Subject: Motor for our own camera gimbal

Hello,

We rent camera gimbals to film crews and are now building our own. We need a hollow-shaft brushless motor to turn one axis: 3,000 a year, at no more than 45 US dollars each to make.

It runs from our 16 V driver, which reads a motion sensor on the camera, so we need no encoder. It must give 0.25 N m continuously at up to 430 rpm and 0.5 N m for short peaks. At 0.25 N m it may put no more than 12 W of heat into our aluminium arm. It must turn without stops, show no play when it reverses, and move freely by hand with the power off.

The camera weighs 0.5 kg and is balanced. Crews are rough: allow for knocks of 3 g, and for a hand pushing with 200 N along the axis while the motor stands still. Units work outdoors from -20 to 40 °C and get hosed down, so we ask for IP45.

The motor may be up to 52 mm across, 24 mm long and 130 g. The camera's wires, a bundle of 7 mm, pass through its middle.

Our arms are already made:
- Fixed side: four M3 screws on a 24 mm circle or four M2.5 on a 40 mm circle, on the same diagonals.
- Camera side: four M3 on a 24 mm circle.
- Motor leads: soldered on from the arm side, through a cut-out of 12 x 8 mm centred 16 mm from the axis, midway between two screws.

Our workshop swaps a faulty motor whole and doesn't open it.

Regards,
Equipment manager

---

### What the gimbal asks of the motor

A camera of 0.5 kg that is 50 mm out of balance needs 0.5 × 9.81 × 0.05 = 0.25 N m, so the rated torque covers a badly set camera. A knock of 3 g is 15 N across the axis. The push of 200 N is the hardest load on the bearings.

The wire bundle fixes the middle: a bore of 8 mm, a shaft wall of 1 mm and bearings of 10 mm bore. Everything else is built outward from there, against a limit of 130 g.

### Layout: torque without gears or grams

| Choice | Alternative, at the brief's limits | Why it loses |
|---|---|---|
| Direct drive | Small motor and a gear wheel of 23 mm radius | 0.05 mm of tooth play is 0.12° at the camera, and the gears drag by hand |
| Rotor outside | Rotor inside | Gap radius falls from 20 to about 14 mm. Even the whole 52 x 24 mm doesn't win the torque back (radius by stack: 15.7 x 10.5 for 20 x 9.1), and 51 cm³ at this motor's 3.3 g/cm³ is 168 g |
| 28 poles, 24 teeth | 14 poles, 12 teeth | Twice the flux a pole needs a rotor ring 2.5 mm thick: 38 g for 18 g, about 147 g in all |
| Bearings 10 x 15 x 4 | 10 x 19 x 5 | Every diameter outside them grows by 4 mm: 127 × 50.5/46.5 = 138 g, and the larger bearings themselves add about 6 g: 144 g |
| 26 sheets of 0.35 mm | 46 sheets of 0.2 mm | Iron sees only 14 × 430/60 = 100 Hz, so thin sheet saves little and takes nearly twice the press strokes |

The result is 46.5 mm across and 22.55 mm long.

### Turns, amperes and heat

Each tooth has one coil of 34 turns, in 0.28 mm copper. Eight coils in series make a phase, 272 turns. I take 1.1 T in the air gap, an estimate to be tested, and a winding factor of 0.933:

- Torque: 3 × 272 × 0.933 × 1.1 × 0.0201 × 0.0091 = 0.153 N m per ampere of sine amplitude. So 0.25 N m takes 1.63 A and 0.5 N m takes 3.26 A.
- Resistance: a mean turn is 24.5 mm, so a phase has 0.0172 × 6.66/0.0616 = 1.86 ohms, or 1.9 with its links.
- Heat at 0.25 N m: 1.5 × 1.63² × 1.9 = 7.6 W cold. At 100 °C the copper has 2.5 ohms and needs 1.68 A, which makes 10.6 W.
- Voltage at 430 rpm: 4.6 V of back EMF and 3.1 V of resistance make 7.7 V cold. Hot it is 4.5 + 4.2 = 8.7 V, of the 16/√3 = 9.2 V there is.

More turns would need more voltage, and the hot motor has only 0.5 V left. Fewer would need more current.

The hot motor also sets the stack and the wire. With 23 sheets and 36 turns of 0.265 mm it would make 13 W at 100 °C, and give only 0.47 N m at standstill. The longer stack and thicker wire cost 1.05 mm and about 10 g, which the limits allow.

The magnets are 1.7 mm thick over a gap of 0.25 mm. The ring's wall of 1.25 mm carries half a pole's flux, 1.1 × 3.9/2/1.25 = 1.7 T, near what mild steel takes.

### Holding a gap of a quarter millimetre

The base's tube carries the bearings inside and the core outside. It is 17.97 h7 in a core bore of 18 +0.055, so the core can sit 0.05 mm off centre at worst, which leaves about 0.2 mm of gap. What magnet thickness and rotor runout take from that has still to be added up. A flat on the tube clocks the core and carries its torque.

The bearings' centres are 10.05 mm apart. The rear one takes the push of 200 N on a shoulder: 0.5 × 200 = 100 N equivalent, against a static rating of 435 N. But handbooks allow so small and light a bearing only a quarter of that rating along its axis, 109 N. On its way there the push crosses the bond between cap and shaft, at 200/(π × 10.2 × 3.6) = 1.7 MPa, and the one between shaft and inner ring, at about the same. Retaining compound bears both easily. With the camera's centre 40 mm off the face, a knock puts 15 × 57.55/10.05 = 86 N on that bearing.

A wave washer, pressed from 0.95 mm to between 0.6 and 0.7 mm at 20 N/mm, preloads the pair with 5 to 7 N. A brass washer, picked from steps of 0.1 mm, takes up the stack, so no piece needs a tight length. Retaining compound then fixes the inner rings to the shaft, which leaves no play.

### Pieces and how they are made

| Piece | Material | Process and what it asks |
|---|---|---|
| Base | Aluminium 6061-T6 | Turned, both bearing seats in one chucking; milled; anodised |
| Rotor cap | Aluminium 6061-T6 | Turned; magnet seats and pockets milled from inside; anodised |
| Laminations, 25 and 1 | M270-35A | Progressive die; interlocks join the sheets, the pierced end sheet parts the stacks |
| Coils, 12 of each hand | Copper | Needle-wound; the coated slot mouth of 1.2 mm passes a 1 mm needle |
| Lead ring | PPS-GF40 | Moulded over its pins; bears the solder dip |
| Terminal board | FR4, 0.8 mm | Etched, drilled, routed |
| Rotor ring | Mild steel S235 | Turned from tube; plated outside, bore bare for the bond |
| Shaft | Stainless 303 | Turned; journal and cap seat ground in one holding |
| Washer | Brass C360 | Turned and parted, in steps of thickness |

Bought: two 6700-ZZ bearings, 28 N48H magnets, pins, wave washer and circlip. The core's slots and ends get 0.2 mm of epoxy powder.

### Getting three phases out to the arm

Each phase is one unbroken wire, from its own pin through eight coils to a common star pin. Neighbouring coils are linked directly; the jumpers from pair to pair run round the lead ring's collar. Three pins pass through a slot in the base to the board, which lies in a window under the arm's cut-out. Their solder ends 0.2 mm below the mounting face. The leads go on three pads at 3 mm pitch. The camera's wires use the shaft's bore, its edges broken.

### Water, without a rubbing seal

A rubber lip would drag and stick, and the camera would show it. Instead the base has a lip that reaches 1.0 mm into the rotor ring with 0.2 mm of play, behind a running gap of 0.4 mm. The tapped holes are blind, and the glued board closes the pin slot. Varnish and epoxy cover the core and the winding's joints. The ring's bore is bare steel where no magnet covers it, and can rust: it must be lacquered after bonding, which isn't in the model yet.

### Assembly and service

1. Coat the stack, add the lead ring, wind, dip-solder, varnish and bake.
2. Press and bond both bearings into the base, then bond the core on the tube.
3. Lay the board over the pins, glue and solder it.
4. Press and bond shaft and ring to the cap, bond the magnets, balance.
5. Put the wave washer on the cap, wet the bearings' inner rings with retaining compound, and lower the rotor in a guide, against the magnets' pull. Hold the wave washer at 0.6 mm, fit the picked washer and the circlip, and let the compound cure.

The rotor then comes off only hot. That suits a motor that is swapped whole.

### Check against the brief

| Target | Verdict |
|---|---|
| 52 x 24 mm | Met: 46.5 x 22.55 |
| 130 g | Met: I aimed at 107 g, the pieces add up to about 127 g |
| 0.25 N m at 430 rpm, 16 V | To be tested: by calculation there is 0.5 V spare with the winding at 100 °C, but how hot it settles depends on the arm, and must be worked out for 40 °C air |
| 0.5 N m peak | Met by calculation up to (9.2 - 3.26 × 1.9)/4.6 × 430 = 280 rpm cold. At 100 °C it isn't sure: the sum gives (9.2 - 3.36 × 2.5)/4.5 × 430 = 76 rpm, but with 9% less flux only standstill. Missed above these speeds. Faster peaks need fewer turns of still thicker wire, which take more current from the driver; how many has to be worked out once the buyer says at what speed the peaks come and what current the driver can give. The model doesn't have that winding |
| 12 W | Not shown: by calculation 7.6 W cold, and 1.5 × 1.68² × 2.5 = 10.6 W at 100 °C. The heat must still be measured: the iron's loss comes on top, and 6% less flux than the estimated 1.1 T would alone bring it to 12 W; past that it needs a longer stack or thicker wire |
| No stops, no play | Met: direct drive, preloaded and bonded bearings |
| Free by hand | To be tested, for magnetic detents |
| 3 g and 200 N | 3 g met: 86 N of 435 N. 200 N missed: the static sum holds, also together, 0.6 × 86 + 100 = 152 N of 435 N, but the axial limit is 0.25 × 435 = 109 N; a push off the axis adds to the weak spot below |
| -20 to 40 °C | To be tested; the ring's press fit of 0.04 mm keeps 0.02 at -20 °C |
| IP45 | To be tested; the 0.4 mm gap stops a 1 mm wire, but a jet is unproven, there and at the front bearing, which has only shields; if water gets in, that bearing needs a seal, at the price of some drag, and the lip a closer fit |
| Bundle, screws, cut-out | Met: bore 8 mm for 7 mm, all three patterns, window 10.4 x 6.4 mm under 12 x 8 mm |
| 3,000 a year, 45 dollars | Not costed: pieces and labour must be priced before release; 0.35 mm sheet, catalogue bearings and the picked washer serve it |

The small bearings are the weak spot, and their choice stays open. The same 200 N on the rotor's rim puts 200 × 23.25/10.05 = 463 N on a bearing, above its 435 N. So does 77 N sideways, 40 mm off the face: 77 × 57.55/10.05 = 441 N. Larger bearings must be worked out; as 10 x 19 x 5 breaks the 130 g, the buyer has to say whether the mass may grow, and how far off the axis hands push.

design.py (build123d, millimetres) builds the pieces and their assembly, and ends with product, the parts list, where each made piece names the folder of its shop programs. Its other words: bodies: what moves as one, the first standing still; joins: how the copies of a body hold; joints: a tree, each at 0 in the pose drawn; flexible: thin and springy; cables: drawn only; order: each copy with the way it comes from, and how far; show: about six seconds of the product at work; stands: false if it is held, hung or bolted down; mounted: what a wall, door or bench holds; part_of: the larger machine; in_place: wound, tied or threaded where it sits; yearly: how many are made in a year; spec: the ratings, loads, sizes and flows of such a product; drives: what moves each axis; tools: tool points with their payload; tolerances: datums, sizes and fits that matter, by piece.

FILE: design.py
"""Hollow-shaft brushless gimbal motor, 46.5 x 22.55: outer rotor, 24 teeth, 28 poles, direct drive, 16 V, 0.25 N m.

Pieces are built about the motor's axis: z runs from the base's mounting face to the rotor's, +y points at the terminals.
"""

import math

from build123d import *


# Envelope
MOTOR_D = 46.5
MOTOR_L = 22.55
LAND_D = 45.5  # inside the edge chamfers of base and cap
EDGE = 0.2  # broken edges
LEAD_IN = 0.3  # chamfer at seats and spigots
BASE_ROLL = 12
CLIP_ROLL = -60

# Tapped holes: thread, pitch, tap drill, depth of thread, depth of drill, countersink
M3 = (3, 0.5, 2.5, 3.5, 4.3, 3.3)
M2_5 = (2.5, 0.45, 2.05, 3, 3.8, 2.8)
INNER_PCD = 24  # ISO metric M3, for the gimbal's arms
OUTER_PCD = 40  # ISO metric M2.5
HOLES = 4
HOLE_ANGLE = 45

# Ball bearings 6700-ZZ (ISO 15), 10 x 15 x 4, preloaded back to back
BEARING_BORE = 10
BEARING_D = 15
BEARING_W = 4
BEARING_EDGE = 0.15
INNER_RING_D = 11.2
OUTER_RING_BORE = 14
SHIELD_BORE = 11.3
SHIELD_D = 13.5
SHIELD_SET_BACK = 0.15
SHIELD_SEAM = 0.4  # depth of the groove that the shield is rolled into

# Base
FACE_D = 44.8
FACE_STEP = 0.2
BASE_T = 5.2
RECESS_D = 18
RECESS_DEPTH = 3
RECESS_FILLET = 0.3
PLATE_Z = 5  # top of the ribs, inside the lip
LIP_D = 43.6  # labyrinth lip, 0.2 inside the rotor ring
LIP_BORE = 41.6
LIP_Z = 6.6
HUB_D = 19.2  # the core stops on this hub
TUBE_D = 17.97  # it centres the core in the air gap; 0.03 of play, for retaining compound
TUBE_Z = 17.05
BEARING_SEAT_D = 14.99  # as tight as the thin outer rings bear; retaining compound holds them when the base is hot
TUBE_FLAT = 8.45  # from the axis; clocks the core and carries its torque
BASE_POCKET_D = 20.6  # inner diameter of the four pockets
BASE_FLOOR_Z = 2.1
RIB_W = 6  # ribs that hold the tapped holes
POCKET_D, POCKET_R = 40.4, 3  # outer diameter and corners of the pockets in base and cap
FRONT_BEARING_Z = RECESS_DEPTH
REAR_BEARING_Z = TUBE_Z - BEARING_W

# Terminal window and board
WINDOW_Y = 16
WINDOW_L, WINDOW_W, WINDOW_R = 10.4, 6.4, 1.2
WINDOW_DEPTH = 1.3
BOARD_PLAY = 0.1
BOARD_L, BOARD_W, BOARD_R = WINDOW_L - 2 * BOARD_PLAY, WINDOW_W - 2 * BOARD_PLAY, WINDOW_R - BOARD_PLAY
BOARD_T = 0.8
PHASES = 3
PAD_PITCH = 3
PAD_L, PAD_W, PAD_R = 2.1, 2.2, 0.5
PAD_Y = 17.5
TINNING_T = 0.08  # solder on the pads, ready for the leads
JOINT_Y = 15
JOINT_D, JOINT_H = 1.9, 0.3  # the solder stays 0.2 under the mounting face; the gimbal's arm is cut out here for its leads
LEAD_HOLE_D = 1  # for a terminal pin
LEAD_SLOT_L, LEAD_SLOT_W = 8.8, 2.8  # 0.45 clear of the copper on the board's underside

# Stator core
TEETH = 24
FIRST_TOOTH = 52.5  # angle of the first tooth of phase A
CORE_D = 40
CORE_BORE = 18
CORE_FLAT = 8.5
YOKE_D = 22
TOOTH_W = 1.8
SHOE_ROOT, SHOE_TIP = 19.15, 19.5  # along the tooth, where the shoe's underside begins and ends
SLOT_MOUTH = 1.6  # once coated, it passes a winding needle of 1
SLOT_R = 0.2
SHEET_T = 0.35
SHEETS = 26  # the last of them is pierced for the pegs, and parts one stack from the next in the die
STACK_H = SHEETS * SHEET_T
STACK_Z = 7.2
INTERLOCKS = 6
INTERLOCK_PCD, INTERLOCK_D, INTERLOCK_H = 20.4, 0.8, 0.2
PEG_HOLE_D = 0.9  # for the lead ring's pegs
PEG_ANGLES = [FIRST_TOOTH + tooth * 360 / TEETH for tooth in (10, 21)]  # uneven, so that the ring fits one way only
CORE_COAT = 0.2  # epoxy in the slots and on both ends of the stack
COAT_EDGE_R = 0.4  # it draws back from a tooth's edges, and leaves 0.12 over them

# Winding: 34 turns a coil, eight coils in one wire a phase, in star, for 3.8 ohms between phases and 56 rpm/V
WINDING = "AabBCcaABbcC" * 2  # a small letter is wound the other way round
WIRE_D = 0.315  # class H wire, 0.28 copper under its enamel, drawn as solid copper
INNER_TURNS, OUTER_TURNS = 21, 13  # the second layer ends before the slot narrows, so that neighbouring coils stay 0.3 apart
TURN_PITCH, LAYER_PITCH = 0.33, 0.335
COIL_X = 12  # from the axis to the first turn
SIDE_L = STACK_H + 2 * (CORE_COAT - COAT_EDGE_R)  # the straight of a turn, through the slot
INNER_TURN_W = TOOTH_W + 2 * CORE_COAT + WIRE_D
OUTER_TURN_W = INNER_TURN_W + 2 * LAYER_PITCH
INNER_BEND_R = COAT_EDGE_R + WIRE_D / 2
OUTER_BEND_R = INNER_BEND_R + LAYER_PITCH
HALF_TURNS = [  # each crossing of an end of the stack: its width, its step along the tooth, and the radius of its two bends
    *[(INNER_TURN_W, TURN_PITCH / 2, INNER_BEND_R)] * (2 * INNER_TURNS - 1),  # first layer, toward the shoe
    ((INNER_TURN_W + OUTER_TURN_W) / 2, TURN_PITCH / 2, OUTER_BEND_R),  # climb onto it
    (OUTER_TURN_W, -TURN_PITCH * 5 / 4, OUTER_BEND_R),  # step clear of the climb
    *[(OUTER_TURN_W, -TURN_PITCH / 2, OUTER_BEND_R)] * (2 * OUTER_TURNS - 2),  # second layer, back toward the yoke
]
FINISH_X = COIL_X + sum(step for _, step, _ in HALF_TURNS)

# Lead ring: it sits on the core, keeps the wire off the hub, and carries the pins that the wire ends on
COLLAR_BORE, COLLAR_D = 19.4, 21.4
FLANGE_D, FLANGE_T = 23.2, 0.8
FLANGE_Z = PLATE_Z + 0.15
COLLAR_H = STACK_Z - CORE_COAT - FLANGE_Z
PEG_D, PEG_L = 0.8, 1
ARM_W, ARM_T = 2.2, 1.2  # the arms lie in the base's pockets, and leave the needle room under the teeth
PIN_D, PIN_POINT = 0.6, 0.15
PIN_WAIST_D, PIN_WAIST_L = 0.45, 0.4  # the ring is moulded over it
TERMINAL_PIN_L, STAR_PIN_L = 4.8, 2.5
PAD_XS = [(1 - k) * PAD_PITCH for k in range(PHASES)]  # phases A, B, C
STAR_X = 15  # the star pin stands in the pocket on +x
PIN_PLACES = [*[(x, JOINT_Y, TERMINAL_PIN_L) for x in PAD_XS], (STAR_X, 0, STAR_PIN_L)]
WRAP_D, WRAP_L = 1.4, 1  # the wire's turns round a pin, with their solder
WRAP_Z = FLANGE_Z - ARM_T - WRAP_L

# The wire between the coils, drawn taut
WIRE_BEND = 0.9  # radius of every bend
COIL_END_Z = STACK_Z + (STACK_H - SIDE_L) / 2
LINK_Z = 6.45  # links between neighbouring coils
JUMPER_Z = 6.11  # a jumper from pair to pair runs in under the links, and climbs to their level on the collar
JUMPER_R = COLLAR_D / 2 + WIRE_D
JUMPER_IN, JUMPER_OUT = 36, 14  # degrees from its two ends to where it meets and leaves the collar
LEAD_Z = 5.7  # leads and tails pass under the jumpers
DROP_R = 1.5  # this far from its pin a wire passes the arm
LEAD_ENTRY = {"A": 0, "B": 0, "C": 180}  # the side from which it comes to the pin
TAIL_ENTRY = {"A": -90, "B": 90, "C": 40}

# Rotor ring and magnets
RUNNING_GAP = 0.4
RING_Z = BASE_T + RUNNING_GAP
RING_L = 13.35
RING_BORE = 44
POLES = 28
MAGNET_L, MAGNET_W = 9.55, 3.9
AIR_GAP = 0.25
BOND_LINE = 0.05  # for glue and solder
MAGNET_Z = LIP_Z + 0.4  # level with the core

# Rotor cap
CAP_Z = RING_Z + RING_L
CAP_RIM = 2
BOSS_D = 32  # raised mounting face with a flank of 45 degrees
SPIGOT_D = 44.04  # pressed and bonded: 0.04 tight in the ring's bare bore, and still 0.02 at -20 C
SPIGOT_BORE = 41
SEAT_Z = MAGNET_Z + MAGNET_L  # floor of the magnets' seats
SEAT_W, SEAT_DEPTH = MAGNET_W + 2 * BOND_LINE, 1
CAP_INNER_Z = 17.65
CAP_POCKET_D = 16  # inner diameter of the four pockets
CAP_FLOOR_Z = 19.75
CAP_BORE = 10.2
HEAD_SEAT_D = 13.2

# Hollow shaft, washers and circlip
SHAFT_D = 9.98  # it slides through the inner rings until the preload is set; retaining compound then fills the play
SHAFT_BORE = 8
SHAFT_Z = 0.4
SHAFT_SEAT_D = 10.22  # 0.02 tight in the cap, which it centres; it carries no torque
HEAD_D, HEAD_T = 13, 1
TAPER_Z, TAPER_L = 17.15, 0.5  # lead-in from journal to seat
GROOVE_D, GROOVE_W = 9.6, 1.1  # GB/T 894.1 and DIN 471 groove for a shaft of 10
WAVE_D, WAVE_BORE, WAVE_T, WAVES = 13, 10.3, 0.15, 3  # wave washer between cap and rear inner ring
WAVE_FREE_H = 0.95  # at 20 N/mm it preloads the bearings with 5 to 7 N
WAVE_H = CAP_INNER_Z - TUBE_Z  # as fitted
WASHER_D, WASHER_BORE, WASHER_T = 11.8, 10.1, 0.7
WASHER_THINNEST, WASHER_THICKEST, WASHER_STEP = 0.5, 1.2, 0.1  # each motor takes the thickest that leaves the wave washer its fitted height
WASHER_Z = FRONT_BEARING_Z - WASHER_T
CLIP_T = 1
CLIP_Z = WASHER_Z - CLIP_T
CLIP_D, CLIP_OFFSET = 11.8, 0.3  # the back is wider than the ends
LUG_D, LUG_ANGLE, LUG_ROOT_ANGLE = 15.6, 39, 80
LUG_R = 0.4
CLIP_GAP, CLIP_GAP_FLARE = 3, 8  # width at the shaft, and the angle at which each side opens
EYE_D, EYE_PCD, EYE_ANGLE = 1.7, 12.6, 32

ON_FACE = (Align.CENTER, Align.CENTER, Align.MIN)


def polar(radius, angle):
    return radius * math.cos(math.radians(angle)), radius * math.sin(math.radians(angle))


def tapped_hole(size):
    """A blind, countersunk hole from z = 0 upward."""
    thread_d, _, drill_d, thread_depth, drill_depth, sink_d = size
    with BuildPart(mode=Mode.PRIVATE) as hole:
        Cylinder(thread_d / 2, thread_depth, align=ON_FACE)
        Cylinder(drill_d / 2, drill_depth, align=ON_FACE)
        Cone(sink_d / 2, drill_d / 2, (sink_d - drill_d) / 2, align=ON_FACE)
    return hole.part


def pockets(inner_d):
    """Four pockets between the ribs that hold the tapped holes."""
    with BuildSketch(mode=Mode.PRIVATE) as sketch:
        Circle(POCKET_D / 2)
        Circle(inner_d / 2, mode=Mode.SUBTRACT)
        with PolarLocations(POCKET_D / 2, HOLES, HOLE_ANGLE):
            Rectangle(POCKET_D, RIB_W, mode=Mode.SUBTRACT)
        fillet([v for v in sketch.vertices() if min(abs(v.X), abs(v.Y)) > 0.01], POCKET_R)
    return sketch.sketch


def slot_outline(past):
    """Corners of the slot that lies on +x, between two teeth; its mouth runs on to x = past."""
    half = 180 / TEETH
    on_flank = lambda along: Vector(along, -TOOTH_W / 2).rotate(Axis.Z, half)
    root, shoe = on_flank(math.sqrt(YOKE_D**2 - TOOTH_W**2) / 2), on_flank(SHOE_ROOT)
    tip_x = (SHOE_TIP - SLOT_MOUTH / 2 * math.sin(math.radians(half))) / math.cos(math.radians(half))
    side = [(root.X, root.Y), (shoe.X, shoe.Y), (tip_x, SLOT_MOUTH / 2), (past, SLOT_MOUTH / 2)]
    return [(x, -y) for x, y in side] + side[::-1]


def make_base():
    rim_chamfer = (MOTOR_D - LAND_D) / 2
    shoulder_z = FRONT_BEARING_Z + BEARING_W
    with BuildPart() as base:
        with BuildSketch(Plane.XZ) as section:
            Polygon(
                (RECESS_D / 2, 0), (FACE_D / 2, 0), (FACE_D / 2 + FACE_STEP, FACE_STEP), (LAND_D / 2, FACE_STEP),
                (MOTOR_D / 2, FACE_STEP + rim_chamfer), (MOTOR_D / 2, BASE_T), (LIP_D / 2, BASE_T), (LIP_D / 2, LIP_Z),
                (LIP_BORE / 2, LIP_Z), (LIP_BORE / 2, PLATE_Z), (HUB_D / 2, PLATE_Z), (HUB_D / 2, STACK_Z),
                (TUBE_D / 2, STACK_Z), (TUBE_D / 2, TUBE_Z), (BEARING_SEAT_D / 2, TUBE_Z), (BEARING_SEAT_D / 2, REAR_BEARING_Z),
                (OUTER_RING_BORE / 2, REAR_BEARING_Z), (OUTER_RING_BORE / 2, shoulder_z), (BEARING_SEAT_D / 2, shoulder_z),
                (BEARING_SEAT_D / 2, RECESS_DEPTH), (RECESS_D / 2, RECESS_DEPTH), align=None)
            corner = lambda d, z: section.vertices().sort_by_distance((d / 2, z))[0]
            chamfer([corner(RECESS_D, 0), corner(MOTOR_D, BASE_T), corner(LIP_D, LIP_Z), corner(HUB_D, STACK_Z),
                     corner(BEARING_SEAT_D, RECESS_DEPTH)], EDGE)
            chamfer([corner(TUBE_D, TUBE_Z), corner(BEARING_SEAT_D, TUBE_Z)], LEAD_IN)
            fillet(corner(RECESS_D, RECESS_DEPTH), RECESS_FILLET)
        revolve(axis=Axis.Z)
        # Flat for the core, with its lead-in
        with BuildSketch(Plane.XY.offset(STACK_Z)):
            with Locations((0, TUBE_FLAT)):
                Rectangle(TUBE_D, HUB_D / 2 - TUBE_FLAT, align=(Align.CENTER, Align.MIN))
        extrude(amount=TUBE_Z - STACK_Z, mode=Mode.SUBTRACT)
        with BuildSketch(Plane.YZ):
            Polygon((TUBE_FLAT, TUBE_Z - LEAD_IN), (TUBE_FLAT, TUBE_Z), (TUBE_FLAT - LEAD_IN, TUBE_Z), align=None)
        extrude(amount=TUBE_D / 2, both=True, mode=Mode.SUBTRACT)
        # Pockets: they lighten the plate, and take the lead ring's arms
        with BuildSketch(Plane.XY.offset(BASE_FLOOR_Z)):
            add(pockets(BASE_POCKET_D))
        extrude(amount=PLATE_Z - BASE_FLOOR_Z, mode=Mode.SUBTRACT)
        # Terminal window, and the slot for the pins in its floor
        with BuildSketch():
            with Locations((0, WINDOW_Y)):
                RectangleRounded(WINDOW_L, WINDOW_W, WINDOW_R)
        extrude(amount=WINDOW_DEPTH, mode=Mode.SUBTRACT)
        with BuildSketch():
            with Locations((0, JOINT_Y)):
                SlotOverall(LEAD_SLOT_L, LEAD_SLOT_W)
        extrude(amount=BASE_FLOOR_Z, mode=Mode.SUBTRACT)
        # Mounting holes
        for pcd, size in ((INNER_PCD, M3), (OUTER_PCD, M2_5)):
            hole = tapped_hole(size)
            with PolarLocations(pcd / 2, HOLES, HOLE_ANGLE):
                add(hole, mode=Mode.SUBTRACT)
    return base.part


def slots(inset=0):
    """All slots, their walls inset by a coat."""
    with BuildSketch(mode=Mode.PRIVATE) as slot:
        Polygon(*slot_outline(CORE_D / 2 + 1), align=None)
        if inset:
            offset(amount=-inset)
        else:
            fillet(slot.vertices().filter_by_position(Axis.X, 0, CORE_D / 2), SLOT_R)
    with BuildSketch(mode=Mode.PRIVATE) as sketch:
        with PolarLocations(0, TEETH, FIRST_TOOTH + 180 / TEETH):
            add(slot.sketch)
    return sketch.sketch


def peg_places():
    return [polar(INTERLOCK_PCD / 2, angle) for angle in PEG_ANGLES]


def sheet_outline():
    with BuildSketch(mode=Mode.PRIVATE) as bore:
        Circle(CORE_BORE / 2)
        with Locations((0, CORE_FLAT)):
            Rectangle(CORE_BORE, CORE_BORE, align=(Align.CENTER, Align.MIN), mode=Mode.SUBTRACT)
    with BuildSketch(mode=Mode.PRIVATE) as sketch:
        Circle(CORE_D / 2)
        add([slots(), bore.sketch], mode=Mode.SUBTRACT)
        with Locations(peg_places()):
            Circle(PEG_HOLE_D / 2, mode=Mode.SUBTRACT)
    return sketch.sketch


def make_lamination():
    with BuildPart() as lamination:
        extrude(sheet_outline(), SHEET_T)
        # Half-sheared interlocks: each peg sits in the pit of the next sheet
        with PolarLocations(INTERLOCK_PCD / 2, INTERLOCKS, FIRST_TOOTH):
            Cylinder(INTERLOCK_D / 2, SHEET_T + INTERLOCK_H, align=ON_FACE)
            Cylinder(INTERLOCK_D / 2, INTERLOCK_H, align=ON_FACE, mode=Mode.SUBTRACT)
    return lamination.part


def make_end_lamination():
    """Pierced in place of the interlocks: it takes the last pegs, and has none for the next stack."""
    with BuildPart() as lamination:
        extrude(sheet_outline(), SHEET_T)
        with PolarLocations(INTERLOCK_PCD / 2, INTERLOCKS, FIRST_TOOTH):
            Cylinder(INTERLOCK_D / 2, SHEET_T, align=ON_FACE, mode=Mode.SUBTRACT)
    return lamination.part


def make_core_coat():
    """Epoxy powder, fused onto the stack. The bore, the seat on the hub and the peg holes are masked, and the tooth tips wiped."""
    coated_w, coated_h = TOOTH_W + 2 * CORE_COAT, STACK_H + 2 * CORE_COAT
    with BuildPart() as edges_of_tooth:
        with BuildSketch(Plane.YZ.offset(COIL_X - TURN_PITCH)):
            Rectangle(coated_w, coated_h + CORE_COAT)
            RectangleRounded(coated_w, coated_h, COAT_EDGE_R, mode=Mode.SUBTRACT)
        extrude(amount=(INNER_TURNS + 1) * TURN_PITCH)
    with BuildPart() as coat:
        with BuildSketch(Plane.XY.offset(-CORE_COAT)):
            Circle(CORE_D / 2)
            add(slots(CORE_COAT), mode=Mode.SUBTRACT)
            Circle(COLLAR_BORE / 2, mode=Mode.SUBTRACT)
            with Locations(peg_places()):
                Circle(PEG_HOLE_D / 2, mode=Mode.SUBTRACT)
        extrude(amount=coated_h)
        with Locations((0, 0, STACK_H / 2)):
            with PolarLocations(0, TEETH, FIRST_TOOTH):
                add(edges_of_tooth.part, mode=Mode.SUBTRACT)
        # The stack
        with BuildSketch():
            Circle(CORE_D / 2)
            add(slots(), mode=Mode.SUBTRACT)
        extrude(amount=STACK_H, mode=Mode.SUBTRACT)
    return coat.part


def coil_start(hand):
    return Vector(0, hand * INNER_TURN_W / 2, -SIDE_L / 2)


def wound(hand):
    """One wire, wound round a tooth that lies along x. It starts on the side y = hand, and both ends leave toward -z."""
    heading, toward = Vector(0, 0, 1), Vector(0, -hand, 0)
    with BuildPart() as coil:
        with BuildLine() as wire:
            straight = Line(coil_start(hand), coil_start(hand) + heading * SIDE_L)
            for width, step, radius in HALF_TURNS:
                for length in (width - 2 * radius, SIDE_L):
                    corner = Plane(straight @ 1 + toward * radius, x_dir=-toward, z_dir=(step, 0, 0))
                    add(corner * Helix(2 * abs(step), abs(step) / 2, radius, lefthand=hand * step < 0, mode=Mode.PRIVATE))
                    end = corner.origin + heading * radius + (step / 2, 0, 0)
                    heading, toward = toward, -heading
                    straight = Line(end, end + heading * length)
        with BuildSketch(Plane(coil_start(hand))):
            Circle(WIRE_D / 2)
        sweep(path=wire.wire())
    return coil.part


def make_coil():
    return wound(1)


def make_reverse_coil():
    """The same turns, wound the other way round."""
    return wound(-1)


def make_lead_ring():
    """The flange's underside is z = 0."""
    inserts = [Pos(x, y) * pin(length) for x, y, length in PIN_PLACES]
    with BuildPart() as ring:
        with BuildSketch(Plane.XZ) as section:
            Polygon(
                (COLLAR_BORE / 2, 0), (FLANGE_D / 2, 0), (FLANGE_D / 2, FLANGE_T), (COLLAR_D / 2, FLANGE_T),
                (COLLAR_D / 2, COLLAR_H), (COLLAR_BORE / 2, COLLAR_H), align=None)
            chamfer(section.vertices().sort_by_distance((COLLAR_BORE / 2, 0))[0], LEAD_IN)
            fillet(section.vertices().sort_by_distance((COLLAR_D / 2, FLANGE_T))[0], FLANGE_T / 4)
        revolve(axis=Axis.Z)
        # Pegs that clock it to the core
        with BuildSketch(Plane.XY.offset(COLLAR_H)):
            with Locations(peg_places()):
                Circle(PEG_D / 2)
        extrude(amount=PEG_L)
        chamfer(ring.edges().group_by(Axis.Z)[-1], PIN_POINT)
        # An arm for each pin
        with BuildSketch():
            for x in PAD_XS:
                SlotCenterPoint((x, JOINT_Y / 2), (x, JOINT_Y), ARM_W)
            SlotCenterPoint((STAR_X / 2, 0), (STAR_X, 0), ARM_W)
            Circle(COLLAR_D / 2, mode=Mode.SUBTRACT)
        extrude(amount=-ARM_T)
        add(inserts, mode=Mode.SUBTRACT)
    return ring.part


def pin(length):
    """From z = 0 down to its point."""
    with BuildPart() as wire:
        with BuildSketch(Plane.XZ) as section:
            Rectangle(PIN_D / 2, length, align=(Align.MIN, Align.MAX))
            chamfer(section.vertices().sort_by_distance((PIN_D / 2, -length))[0], PIN_POINT)
            with Locations((PIN_D / 2, -ARM_T / 2)):
                Rectangle(PIN_D - PIN_WAIST_D, PIN_WAIST_L, mode=Mode.SUBTRACT)
        revolve(axis=Axis.Z)
    return wire.part


def make_terminal_pin():
    return pin(TERMINAL_PIN_L)


def make_star_pin():
    return pin(STAR_PIN_L)


def make_wrap():
    """The end of a lead, or of the three tails, wrapped round a pin and dip-soldered."""
    with BuildPart() as wrap:
        with BuildSketch():
            Circle(WRAP_D / 2)
            Circle(PIN_D / 2 + BOND_LINE, mode=Mode.SUBTRACT)
        extrude(amount=WRAP_L)
        fillet(wrap.edges().filter_by(GeomType.CIRCLE).group_by(SortBy.RADIUS)[-1], WIRE_D / 2)
    return wrap.part


def make_terminal_board():
    """The pads are on top; the board's y runs toward the shaft."""
    with BuildPart() as board:
        with BuildSketch():
            RectangleRounded(BOARD_L, BOARD_W, BOARD_R)
            with Locations((0, WINDOW_Y - JOINT_Y)):
                with GridLocations(PAD_PITCH, 0, PHASES, 1):
                    Circle(LEAD_HOLE_D / 2, mode=Mode.SUBTRACT)
        extrude(amount=BOARD_T)
    return board.part


def make_solder_joint():
    """The dome of solder over a terminal pin, with what fills the plated hole round it."""
    pin_r, hole_r = PIN_D / 2 + BOND_LINE, LEAD_HOLE_D / 2 - BOND_LINE
    tip_z = TERMINAL_PIN_L - FLANGE_Z + WINDOW_DEPTH - BOARD_T
    with BuildPart() as joint:
        with BuildSketch(Plane.XZ):
            with BuildLine():
                Polyline((0, JOINT_H), (0, tip_z), (pin_r, tip_z), (pin_r, -BOARD_T), (hole_r, -BOARD_T), (hole_r, 0), (JOINT_D / 2, 0))
                TangentArc((0, JOINT_H), (JOINT_D / 2, 0), tangent=(1, 0))
            make_face()
        revolve(axis=Axis.Z)
    return joint.part


def make_pad_tinning():
    with BuildPart() as tinning:
        with BuildSketch():
            RectangleRounded(PAD_L, PAD_W, PAD_R)
        extrude(amount=TINNING_T)
    return tinning.part


def make_bearing_outer():
    """The outside of outer ring, balls, cage and both shields, as one solid."""
    with BuildPart() as ring:
        with BuildSketch(Plane.XZ):
            half = [
                (SHIELD_BORE / 2, SHIELD_SEAM), (SHIELD_BORE / 2 + SHIELD_SEAM, SHIELD_SET_BACK),
                (SHIELD_D / 2 - EDGE, SHIELD_SET_BACK), (SHIELD_D / 2, SHIELD_SEAM), (OUTER_RING_BORE / 2, SHIELD_SEAM),
                (OUTER_RING_BORE / 2, 0), (BEARING_D / 2 - BEARING_EDGE, 0), (BEARING_D / 2, BEARING_EDGE)]
            Polygon(*half, *[(r, BEARING_W - z) for r, z in half[::-1]], align=None)
        revolve(axis=Axis.Z)
    return ring.part


def make_bearing_inner():
    with BuildPart() as ring:
        with BuildSketch():
            Circle(INNER_RING_D / 2)
            Circle(BEARING_BORE / 2, mode=Mode.SUBTRACT)
        extrude(amount=BEARING_W)
        chamfer(ring.edges().filter_by(GeomType.CIRCLE).group_by(SortBy.RADIUS)[0], BEARING_EDGE)
    return ring.part


def make_rotor_ring():
    with BuildPart() as ring:
        with BuildSketch():
            Circle(MOTOR_D / 2)
            Circle(RING_BORE / 2, mode=Mode.SUBTRACT)
        extrude(amount=RING_L)
        chamfer(ring.edges().filter_by(GeomType.CIRCLE).group_by(SortBy.RADIUS)[-1], EDGE)
        chamfer(ring.edges().filter_by(GeomType.CIRCLE).group_by(SortBy.RADIUS)[0], LEAD_IN)
    return ring.part


def make_rotor_cap():
    rim_z, teeth_z, head_z = CAP_Z + CAP_RIM, SEAT_Z - SEAT_DEPTH, MOTOR_L - HEAD_T
    with BuildPart() as cap:
        with BuildSketch(Plane.XZ) as section:
            Polygon(
                (CAP_BORE / 2, CAP_INNER_Z), (SPIGOT_BORE / 2, CAP_INNER_Z), (SPIGOT_BORE / 2, teeth_z), (SPIGOT_D / 2, teeth_z),
                (SPIGOT_D / 2, CAP_Z), (MOTOR_D / 2, CAP_Z), (MOTOR_D / 2, rim_z), (BOSS_D / 2 + MOTOR_L - rim_z, rim_z),
                (BOSS_D / 2, MOTOR_L), (HEAD_SEAT_D / 2, MOTOR_L), (HEAD_SEAT_D / 2, head_z), (CAP_BORE / 2, head_z), align=None)
            corner = lambda d, z: section.vertices().sort_by_distance((d / 2, z))[0]
            chamfer(corner(MOTOR_D, rim_z), (MOTOR_D - LAND_D) / 2)
            chamfer([corner(MOTOR_D, CAP_Z), corner(HEAD_SEAT_D, MOTOR_L)], EDGE)
            chamfer([corner(SPIGOT_D, teeth_z), corner(CAP_BORE, head_z)], LEAD_IN)
        revolve(axis=Axis.Z)
        # Seats that space the magnets
        with BuildSketch(Plane.XY.offset(teeth_z)):
            with PolarLocations((SPIGOT_D + SPIGOT_BORE) / 4, POLES):
                Rectangle(SPIGOT_D - SPIGOT_BORE, SEAT_W)
        extrude(amount=SEAT_DEPTH, mode=Mode.SUBTRACT)
        # Pockets between four ribs
        with BuildSketch(Plane.XY.offset(CAP_INNER_Z)):
            add(pockets(CAP_POCKET_D))
        extrude(amount=CAP_FLOOR_Z - CAP_INNER_Z, mode=Mode.SUBTRACT)
        # Holes for the payload
        hole = tapped_hole(M3)
        with Locations(Location((0, 0, MOTOR_L), (180, 0, 0))):
            with PolarLocations(INNER_PCD / 2, HOLES, HOLE_ANGLE):
                add(hole, mode=Mode.SUBTRACT)
    return cap.part


def make_magnet():
    """An arc that lies on +x, magnetised along the radius."""
    with BuildPart() as magnet:
        with BuildSketch():
            Circle(RING_BORE / 2 - BOND_LINE)
            Circle(CORE_D / 2 + AIR_GAP, mode=Mode.SUBTRACT)
            Rectangle(RING_BORE, MAGNET_W, align=(Align.MIN, Align.CENTER), mode=Mode.INTERSECT)
        extrude(amount=MAGNET_L)
    return magnet.part


def make_shaft():
    head_z = MOTOR_L - HEAD_T
    with BuildPart() as shaft:
        with BuildSketch(Plane.XZ) as section:
            Polygon(
                (SHAFT_BORE / 2, SHAFT_Z), (SHAFT_D / 2, SHAFT_Z), (SHAFT_D / 2, TAPER_Z), (SHAFT_SEAT_D / 2, TAPER_Z + TAPER_L),
                (SHAFT_SEAT_D / 2, head_z), (HEAD_D / 2, head_z), (HEAD_D / 2, MOTOR_L), (SHAFT_BORE / 2, MOTOR_L), align=None)
            corner = lambda d, z: section.vertices().sort_by_distance((d / 2, z))[0]
            chamfer([corner(SHAFT_BORE, SHAFT_Z), corner(SHAFT_D, SHAFT_Z), corner(HEAD_D, MOTOR_L), corner(SHAFT_BORE, MOTOR_L)], EDGE)
            # Circlip groove
            with Locations((GROOVE_D / 2, CLIP_Z)):
                Rectangle((SHAFT_D - GROOVE_D) / 2, GROOVE_W, align=Align.MIN, mode=Mode.SUBTRACT)
        revolve(axis=Axis.Z)
    return shaft.part


def make_wave_washer():
    """As fitted, its troughs on z = 0."""
    rise = lambda angle: (WAVE_H - WAVE_T) * (1 - math.cos(math.radians(WAVES * angle))) / 2
    with BuildPart() as washer:
        with BuildLine(mode=Mode.PRIVATE):
            rims = [Spline([(*polar(d / 2, angle), rise(angle)) for angle in range(0, 360, 10)], periodic=True) for d in (WAVE_BORE, WAVE_D)]
        add(Solid.extrude(Face.make_surface_from_curves(*[rim.edge() for rim in rims]), (0, 0, WAVE_T)))
    return washer.part


def make_washer():
    with BuildPart() as washer:
        with BuildSketch():
            Circle(WASHER_D / 2)
            Circle(WASHER_BORE / 2, mode=Mode.SUBTRACT)
        extrude(amount=WASHER_T)
    return washer.part


def make_circlip():
    """The gap lies on +x."""
    root, lug = polar(CLIP_D / 2 - CLIP_OFFSET, LUG_ROOT_ANGLE), polar(LUG_D / 2, LUG_ANGLE)
    flare = math.tan(math.radians(CLIP_GAP_FLARE))
    gap = [(x, CLIP_GAP / 2 + (x - GROOVE_D / 2) * flare) for x in (0, LUG_D)]
    other_side = lambda point: (point[0], -point[1])
    with BuildPart() as clip:
        with BuildSketch() as outline:
            with Locations((-CLIP_OFFSET, 0)):
                Circle(CLIP_D / 2)
            with BuildLine():
                Polyline(lug, root, other_side(root), other_side(lug))
                ThreePointArc(other_side(lug), (LUG_D / 2, 0), lug)
            make_face()
            Circle(GROOVE_D / 2, mode=Mode.SUBTRACT)
            Polygon(*map(other_side, gap), *gap[::-1], align=None, mode=Mode.SUBTRACT)
            fillet(outline.vertices().sort_by_distance((0, 0))[-4:], LUG_R)
            with Locations(polar(EYE_PCD / 2, EYE_ANGLE), polar(EYE_PCD / 2, -EYE_ANGLE)):
                Circle(EYE_D / 2, mode=Mode.SUBTRACT)
        extrude(amount=CLIP_T)
    return clip.part


AXIS = Location((0, 0, MOTOR_D / 2), (-90, 0, 0))
MOTOR = AXIS * Rot(0, 0, BASE_ROLL)
TOOTH_ANGLES = [FIRST_TOOTH + k * 360 / TEETH for k in range(TEETH)]
HANDS = [1 if letter.isupper() else -1 for letter in WINDING]

if __name__ == "__main__":
    lamination, coil, reverse_coil, magnet = make_lamination(), make_coil(), make_reverse_coil(), make_magnet()
    terminal_pin, wrap, solder_joint, pad_tinning = make_terminal_pin(), make_wrap(), make_solder_joint(), make_pad_tinning()
    bearing_outer, bearing_inner = make_bearing_outer(), make_bearing_inner()
    bearing_places = [MOTOR * Pos(0, 0, z) for z in (FRONT_BEARING_Z, REAR_BEARING_Z)]
    tooth_places = [MOTOR * Rot(0, 0, a) * Pos(COIL_X, 0, STACK_Z + STACK_H / 2) for a in TOOTH_ANGLES]
    magnet_places = [MOTOR * Rot(0, 0, k * 360 / POLES) * Pos(0, 0, MAGNET_Z) for k in range(POLES)]
    assembly = Compound(children=[
        MOTOR * make_base(),  # Base-1
        *[MOTOR * Pos(0, 0, STACK_Z + k * SHEET_T) * lamination for k in range(SHEETS - 1)],  # Lamination
        MOTOR * Pos(0, 0, STACK_Z + STACK_H - SHEET_T) * make_end_lamination(),  # End lamination-1
        MOTOR * Pos(0, 0, STACK_Z) * make_core_coat(),  # Core coat-1
        *[place * coil for place, hand in zip(tooth_places, HANDS) if hand > 0],  # Coil
        *[place * reverse_coil for place, hand in zip(tooth_places, HANDS) if hand < 0],  # Reverse coil
        MOTOR * Pos(0, 0, FLANGE_Z) * make_lead_ring(),  # Lead ring-1
        *[MOTOR * Pos(x, JOINT_Y, FLANGE_Z) * terminal_pin for x in PAD_XS],  # Terminal pin
        *[MOTOR * Pos(x, JOINT_Y, WRAP_Z) * wrap for x in PAD_XS],  # Lead joint
        MOTOR * Pos(STAR_X, 0, FLANGE_Z) * make_star_pin(),  # Star pin-1
        MOTOR * Pos(STAR_X, 0, WRAP_Z) * wrap,  # Star joint-1
        MOTOR * Pos(0, WINDOW_Y, WINDOW_DEPTH) * Rot(180, 0, 0) * make_terminal_board(),  # Terminal board-1
        *[MOTOR * Pos(x, JOINT_Y, WINDOW_DEPTH - BOARD_T) * Rot(180, 0, 0) * solder_joint for x in PAD_XS],  # Solder joint
        *[MOTOR * Pos(x, PAD_Y, WINDOW_DEPTH - BOARD_T) * Rot(180, 0, 0) * pad_tinning for x in PAD_XS],  # Pad tinning
        *[place * bearing_outer for place in bearing_places],  # Bearing outer ring
        *[place * bearing_inner for place in bearing_places],  # Bearing inner ring
        MOTOR * make_rotor_cap(),  # Rotor cap-1
        MOTOR * Pos(0, 0, RING_Z) * make_rotor_ring(),  # Rotor ring-1
        *[place * magnet for place in magnet_places[0::2]],  # North magnet
        *[place * magnet for place in magnet_places[1::2]],  # South magnet
        MOTOR * make_shaft(),  # Shaft-1
        MOTOR * Pos(0, 0, TUBE_Z) * make_wave_washer(),  # Wave washer-1
        MOTOR * Pos(0, 0, WASHER_Z) * make_washer(),  # Washer-1
        AXIS * Rot(0, 0, CLIP_ROLL) * Pos(0, 0, CLIP_Z) * make_circlip(),  # Circlip-1
    ])


def copies(name, count):
    return [f"{name}-{k + 1}" for k in range(count)]


def in_product(way):
    """A direction about the motor's axis, as it lies in the product."""
    return [round(v, 3) for v in ((MOTOR * Pos(*way)).position - MOTOR.position).normalized()]


def about_axis(radius, angle, z):
    return Vector(*polar(radius, angle), z)


def bent_wire(*corners):
    """The points and directions of a wire that runs from corner to corner, each corner rounded."""
    ways = [(b - a).normalized() for a, b in zip(corners, corners[1:])]
    through = [(corners[0], ways[0])]
    for corner, before, after in zip(corners[1:], ways, ways[1:]):
        half = math.radians(before.get_angle(after)) / 2
        reach, crown = WIRE_BEND * math.tan(half), WIRE_BEND * (1 / math.cos(half) - 1)
        through += [(corner - before * reach, before), (corner + (after - before).normalized() * crown, before + after), (corner + after * reach, after)]
    through.append((corners[-1], ways[-1]))
    return [["stator", [round(v, 3) for v in (MOTOR * Pos(point)).position], in_product(way)] for point, way in through]


def coil_ends(tooth):
    """Radius and angle of a coil's start, on the first layer, and of its finish, on the second."""
    ends = (COIL_X, HANDS[tooth] * INNER_TURN_W / 2), (FINISH_X, -HANDS[tooth] * OUTER_TURN_W / 2)
    return [(math.hypot(along, across), TOOTH_ANGLES[tooth] + math.degrees(math.atan2(across, along))) for along, across in ends]


def to_pin(end, x, y, entry):
    """Corners from a coil's end, past the side of a pin's arm, into the wrap on that pin."""
    beside = lambda radius, z: Vector(x, y, z) + Vector(polar(radius, entry))
    z = WRAP_Z + WRAP_L / 2
    return [about_axis(*end, COIL_END_Z), about_axis(*end, LEAD_Z), beside(DROP_R, LEAD_Z), beside(DROP_R, z), beside(PIN_D / 2, z)]


def phase_teeth(phase):
    return [k for k in range(TEETH) if WINDING[k].upper() == phase]


def phase_wires(phase, pad_x):
    """One unbroken wire: from its terminal pin to the first start, from each finish to the next start, and from the last to the star pin."""
    teeth = phase_teeth(phase)
    wires = [bent_wire(*to_pin(coil_ends(teeth[0])[0], pad_x, JOINT_Y, LEAD_ENTRY[phase])[::-1])]
    for a, b in zip(teeth, teeth[1:]):
        finish, start = coil_ends(a)[1], coil_ends(b)[0]
        if b == a + 1:
            between = [about_axis(*finish, LINK_Z)]
        else:
            first, last = finish[1] + JUMPER_IN, start[1] - JUMPER_OUT
            on_collar = [about_axis(JUMPER_R, first + (last - first) * k / 2, JUMPER_Z + (LINK_Z - JUMPER_Z) * k / 2) for k in range(3)]
            between = [about_axis(*finish, JUMPER_Z), *on_collar]
        wires.append(bent_wire(about_axis(*finish, COIL_END_Z), *between, about_axis(*start, LINK_Z), about_axis(*start, COIL_END_Z)))
    wires.append(bent_wire(*to_pin(coil_ends(teeth[-1])[1], STAR_X, 0, TAIL_ENTRY[phase])))
    return wires


LAMINATIONS = copies("Lamination", SHEETS - 1) + ["End lamination-1"]
COILS = [f"{'Coil' if hand > 0 else 'Reverse coil'}-{HANDS[:k + 1].count(hand)}" for k, hand in enumerate(HANDS)]  # tooth by tooth
PINS, WRAPS = copies("Terminal pin", PHASES) + ["Star pin-1"], copies("Lead joint", PHASES) + ["Star joint-1"]
MAGNETS = copies("North magnet", POLES // 2) + copies("South magnet", POLES // 2)
SOLDER_JOINTS, TINNED_PADS = copies("Solder joint", PHASES), copies("Pad tinning", PHASES)
BEARING = "ball bearing 6700-ZZ, 10 x 15 x 4"
FRONT, BACK = [0, -1, 0], [0, 1, 0]

product = {
    "name": "Hollow-shaft brushless gimbal motor",
    "yearly": 3000,
    "pieces": {
        "Base": {"folder": "base", "material": "aluminium 6061-T6", "finish": "#8f9094 anodised aluminium"},
        "Lamination": {"folder": "lamination", "material": "electrical steel M270-35A", "finish": "steel"},
        "End lamination": {"folder": "end_lamination", "material": "electrical steel M270-35A", "finish": "steel"},
        "Core coat": {"bought": "epoxy resin powder for slot insulation, class H", "material": "epoxy resin", "finish": "#3f7a4a plastic", "grams": 1.5},
        "Coil": {"folder": "coil", "material": "copper", "finish": "copper", "flexible": True},  # soft wire while it is wound, stiff once varnished
        "Reverse coil": {"folder": "reverse_coil", "material": "copper", "finish": "copper", "flexible": True},
        "Lead ring": {"folder": "lead_ring", "material": "PPS-GF40", "finish": "black plastic"},  # it bears the solder dip and a class H winding
        "Terminal pin": {"bought": f"tinned insert pin {PIN_D} x {TERMINAL_PIN_L}", "material": "phosphor bronze", "finish": "tin", "grams": 0.012},
        "Star pin": {"bought": f"tinned insert pin {PIN_D} x {STAR_PIN_L}", "material": "phosphor bronze", "finish": "tin", "grams": 0.006},
        "Lead joint": {"bought": "solder Sn96.5Ag3Cu0.5 on a wrapped lead", "material": "tin", "finish": "tin", "grams": 0.008},
        "Star joint": {"bought": "solder Sn96.5Ag3Cu0.5 on the three wrapped tails", "material": "tin", "finish": "tin", "grams": 0.008},
        "Terminal board": {"folder": "terminal_board", "material": "FR4", "finish": "black plastic"},
        "Solder joint": {"bought": "solder Sn96.5Ag3Cu0.5", "material": "tin", "finish": "tin", "grams": 0.005},
        "Pad tinning": {"bought": "solder paste Sn96.5Ag3Cu0.5, reflowed", "material": "tin", "finish": "tin", "grams": 0.003},
        "Bearing outer ring": {"bought": BEARING, "material": "bearing steel 100Cr6", "finish": "polished steel", "grams": 1.4},
        "Bearing inner ring": {"bought": BEARING, "material": "bearing steel 100Cr6", "finish": "polished steel", "grams": 0.5},
        "Rotor cap": {"folder": "rotor_cap", "material": "aluminium 6061-T6", "finish": "#8f9094 anodised aluminium"},
        "Rotor ring": {"folder": "rotor_ring", "material": "mild steel S235", "finish": "chrome"},
        "North magnet": {"bought": "NdFeB N48H arc magnet 9.55 x 3.9 x 1.7, north inside", "material": "NdFeB", "finish": "nickel", "grams": 0.47},
        "South magnet": {"bought": "NdFeB N48H arc magnet 9.55 x 3.9 x 1.7, south inside", "material": "NdFeB", "finish": "nickel", "grams": 0.47},
        "Shaft": {"folder": "shaft", "material": "stainless steel 303", "finish": "stainless steel"},
        "Wave washer": {"bought": f"wave spring washer {WAVE_BORE} x {WAVE_D} x {WAVE_T}, {WAVES} waves, {WAVE_FREE_H} high when free",
                        "material": "stainless spring steel 301", "finish": "stainless steel", "grams": 0.06, "flexible": True},
        "Washer": {"folder": "washer", "material": "brass C360", "finish": "brass"},
        "Circlip": {"bought": "circlip GB/T 894.1 10 x 1", "material": "spring steel", "finish": "blackened steel", "grams": 0.37, "flexible": True},
    },
    "bodies": {
        "stator": ["Base-1"],
        "rotor": ["Rotor cap-1", "Rotor ring-1", *MAGNETS, "Shaft-1", *copies("Bearing inner ring", 2), "Wave washer-1", "Washer-1", "Circlip-1"],
    },
    "joins": [
        *[[sheet, other, "glue"] for sheet in LAMINATIONS for other in ("Base-1", "Core coat-1")],
        *[[a, b, "glue"] for a, b in zip(LAMINATIONS, LAMINATIONS[1:])],  # interlocked by their pegs and bound by the epoxy coat
        *[[coil, "Core coat-1", "glue"] for coil in COILS],  # by the varnish
        ["Lead ring-1", "Core coat-1", "glue"],
        *[["Lead ring-1", name, "overmould"] for name in PINS],
        *[[solder, name, "solder"] for joints in (WRAPS, SOLDER_JOINTS) for solder, name in zip(joints, PINS)],
        ["Terminal board-1", "Base-1", "glue"],  # all round the slot, which it seals
        *[[solder, "Terminal board-1", "solder"] for solder in SOLDER_JOINTS + TINNED_PADS],
        *[[ring, "Base-1", how] for ring in copies("Bearing outer ring", 2) for how in ("press", "glue")],
        *[[ring, "Shaft-1", "glue"] for ring in copies("Bearing inner ring", 2)],  # the compound cures while the wave washer presses
        *[[name, "Rotor cap-1", how] for name in ("Shaft-1", "Rotor ring-1") for how in ("press", "glue")],
        *[[magnet, "Rotor ring-1", "glue"] for magnet in MAGNETS],  # on bare steel; they key the ring to the cap's teeth as well
        ["Circlip-1", "Shaft-1", "snap"],  # spread with pliers by its eyes and let into the groove
    ],
    "joints": [{"name": "rotor", "type": "hinge", "on": "stator", "moves": "rotor", "at": [0, 0, MOTOR_D / 2], "axis": BACK}],
    # 0.25 N m at 1.52 A and 430 rpm, 0.5 N m at 3.1 A and 880 rpm unloaded, with the current counted between two phases; as sine amplitudes,
    # the two torques take 1.63 and 3.26 A. With the winding at 100 C, 16 V still gives 0.5 N m up to 76 rpm, and the rated torque makes 10.6 W of heat,
    # which go through core, tube and base into the gimbal's arm.
    "drives": [{"joint": "rotor", "by": ["Coil-1", "North magnet-1"], "rated": 0.25, "peak": 0.5, "speed": 2580, "brake": False}],
    "tools": [{"on": "Rotor cap-1", "at": [0, MOTOR_L, MOTOR_D / 2], "payload_kg": 0.5}],
    # One rail: three phases at 16 V from the gimbal's own driver, 1.52 A rated and 3.1 A peak; the driver limits the current and switches off.
    # Its leads are soldered to the board's pads J1.1 to J1.3. A track takes each to its plated hole, J2.1 to J2.3, and a pin
    # from there through the slot to the lead ring. One wire runs from each pin through the eight coils of phase A, B or C to the star pin.
    "cables": [{"d": WIRE_D, "finish": "copper", "through": wire} for phase, x in zip("ABC", PAD_XS) for wire in phase_wires(phase, x)],
    "order": [
        {"group": "lead ring", "steps": [
            {"put": PINS},  # they stand in the mould
            {"put": ["Lead ring-1"], "from": BACK, "travel": 6},  # moulded over them
        ]},
        {"group": "wound core", "steps": [
            {"put": LAMINATIONS[-1:]},  # the die stacks the sheets, one a stroke, and drops a finished stack
            *[{"put": [sheet], "from": FRONT, "travel": 5} for sheet in LAMINATIONS[-2::-1]],
            {"put": ["Core coat-1"], "in_place": "poured"},  # sprayed on as powder and cured
            {"put": ["@lead ring"], "from": FRONT, "travel": 5},
            *[{"put": [COILS[tooth]], "in_place": "wound"} for phase in "ABC" for tooth in phase_teeth(phase)],
            {"put": WRAPS, "from": FRONT, "travel": 5},  # dip-soldered; all but the bore and the terminal pins' tips is then varnished and baked
        ]},
        {"group": "terminals", "steps": [
            {"put": ["Terminal board-1"]},
            {"put": TINNED_PADS, "from": FRONT, "travel": 2},  # printed as paste and reflowed
        ]},
        {"group": "rotor", "steps": [
            {"put": ["Rotor cap-1"]},
            {"put": ["Shaft-1"], "from": BACK, "travel": 25},
            {"put": ["Rotor ring-1"], "from": FRONT, "travel": 20},
            {"put": MAGNETS, "from": FRONT, "travel": 16},
            {"put": ["Wave washer-1"], "from": FRONT, "travel": 20},  # a dab of grease keeps it on the cap
        ]},
        {"put": ["Base-1"]},
        {"put": ["Bearing outer ring-1", "Bearing inner ring-1"], "from": FRONT, "travel": 10},
        {"put": ["Bearing outer ring-2", "Bearing inner ring-2"], "from": BACK, "travel": 10},
        {"put": ["@wound core"], "from": BACK, "travel": 17},  # the flat clocks it before the pins reach their slot
        {"put": ["@terminals"], "from": FRONT, "travel": 5},  # over the pins, from outside
        {"put": SOLDER_JOINTS, "from": FRONT, "travel": 5},  # melted in place round the pins
        {"put": ["@rotor"], "from": BACK, "travel": 20},  # in a guide, against the magnets' pull
        {"put": ["Washer-1"], "from": FRONT, "travel": 6},  # picked by a gauge from inner ring to groove, while the guide holds the wave washer at its fitted height
        {"put": ["Circlip-1"], "from": FRONT, "travel": 6},  # while the guide holds the rotor down on the wave washer
    ],
    "show": [
        {"move": {"rotor": 90}, "seconds": 1},
        {"move": {"rotor": -90}, "seconds": 1.5},
        {"move": {"rotor": 0}, "seconds": 0.8},
        {"move": {"rotor": 720}, "seconds": 3, "steady": True},
    ],
    "tolerances": {  # the fit that centres the core in the air gap
        "Base": {"features": [{"at": [TUBE_D / 2, 0, STACK_Z + STACK_H / 2], "size": "h7"}]},
        **{sheet: {"features": [{"at": [CORE_BORE / 2, 0, SHEET_T / 2], "size": [0, 0.055]}]} for sheet in ("Lamination", "End lamination")},
    },
    "stands": False,
    "mounted": ["Base-1"],
    "part_of": "camera gimbal",
    "spec": {"size": [MOTOR_D, MOTOR_L, MOTOR_D], "grams": 127, "volts": 16, "watts": 12, "ip": 45,
             "mates": [["Base-1", f"PCD {INNER_PCD}"], ["Base-1", f"PCD {OUTER_PCD}"], ["Rotor cap-1", f"PCD {INNER_PCD}"]],
             "loads": [{"joint": "rotor", "newton_metres": 0.5},
                       {"on": "Rotor cap-1", "newtons": 15, "way": [0, 0, -1], "at": [0, MOTOR_L, MOTOR_D / 2]},  # the camera at 3 g
                       {"on": "Rotor cap-1", "newtons": 200, "way": FRONT, "at": [0, MOTOR_L, MOTOR_D / 2]}]},  # a hand's push at rest: 100 N by ISO 76, on a bearing of C0 435 N
}
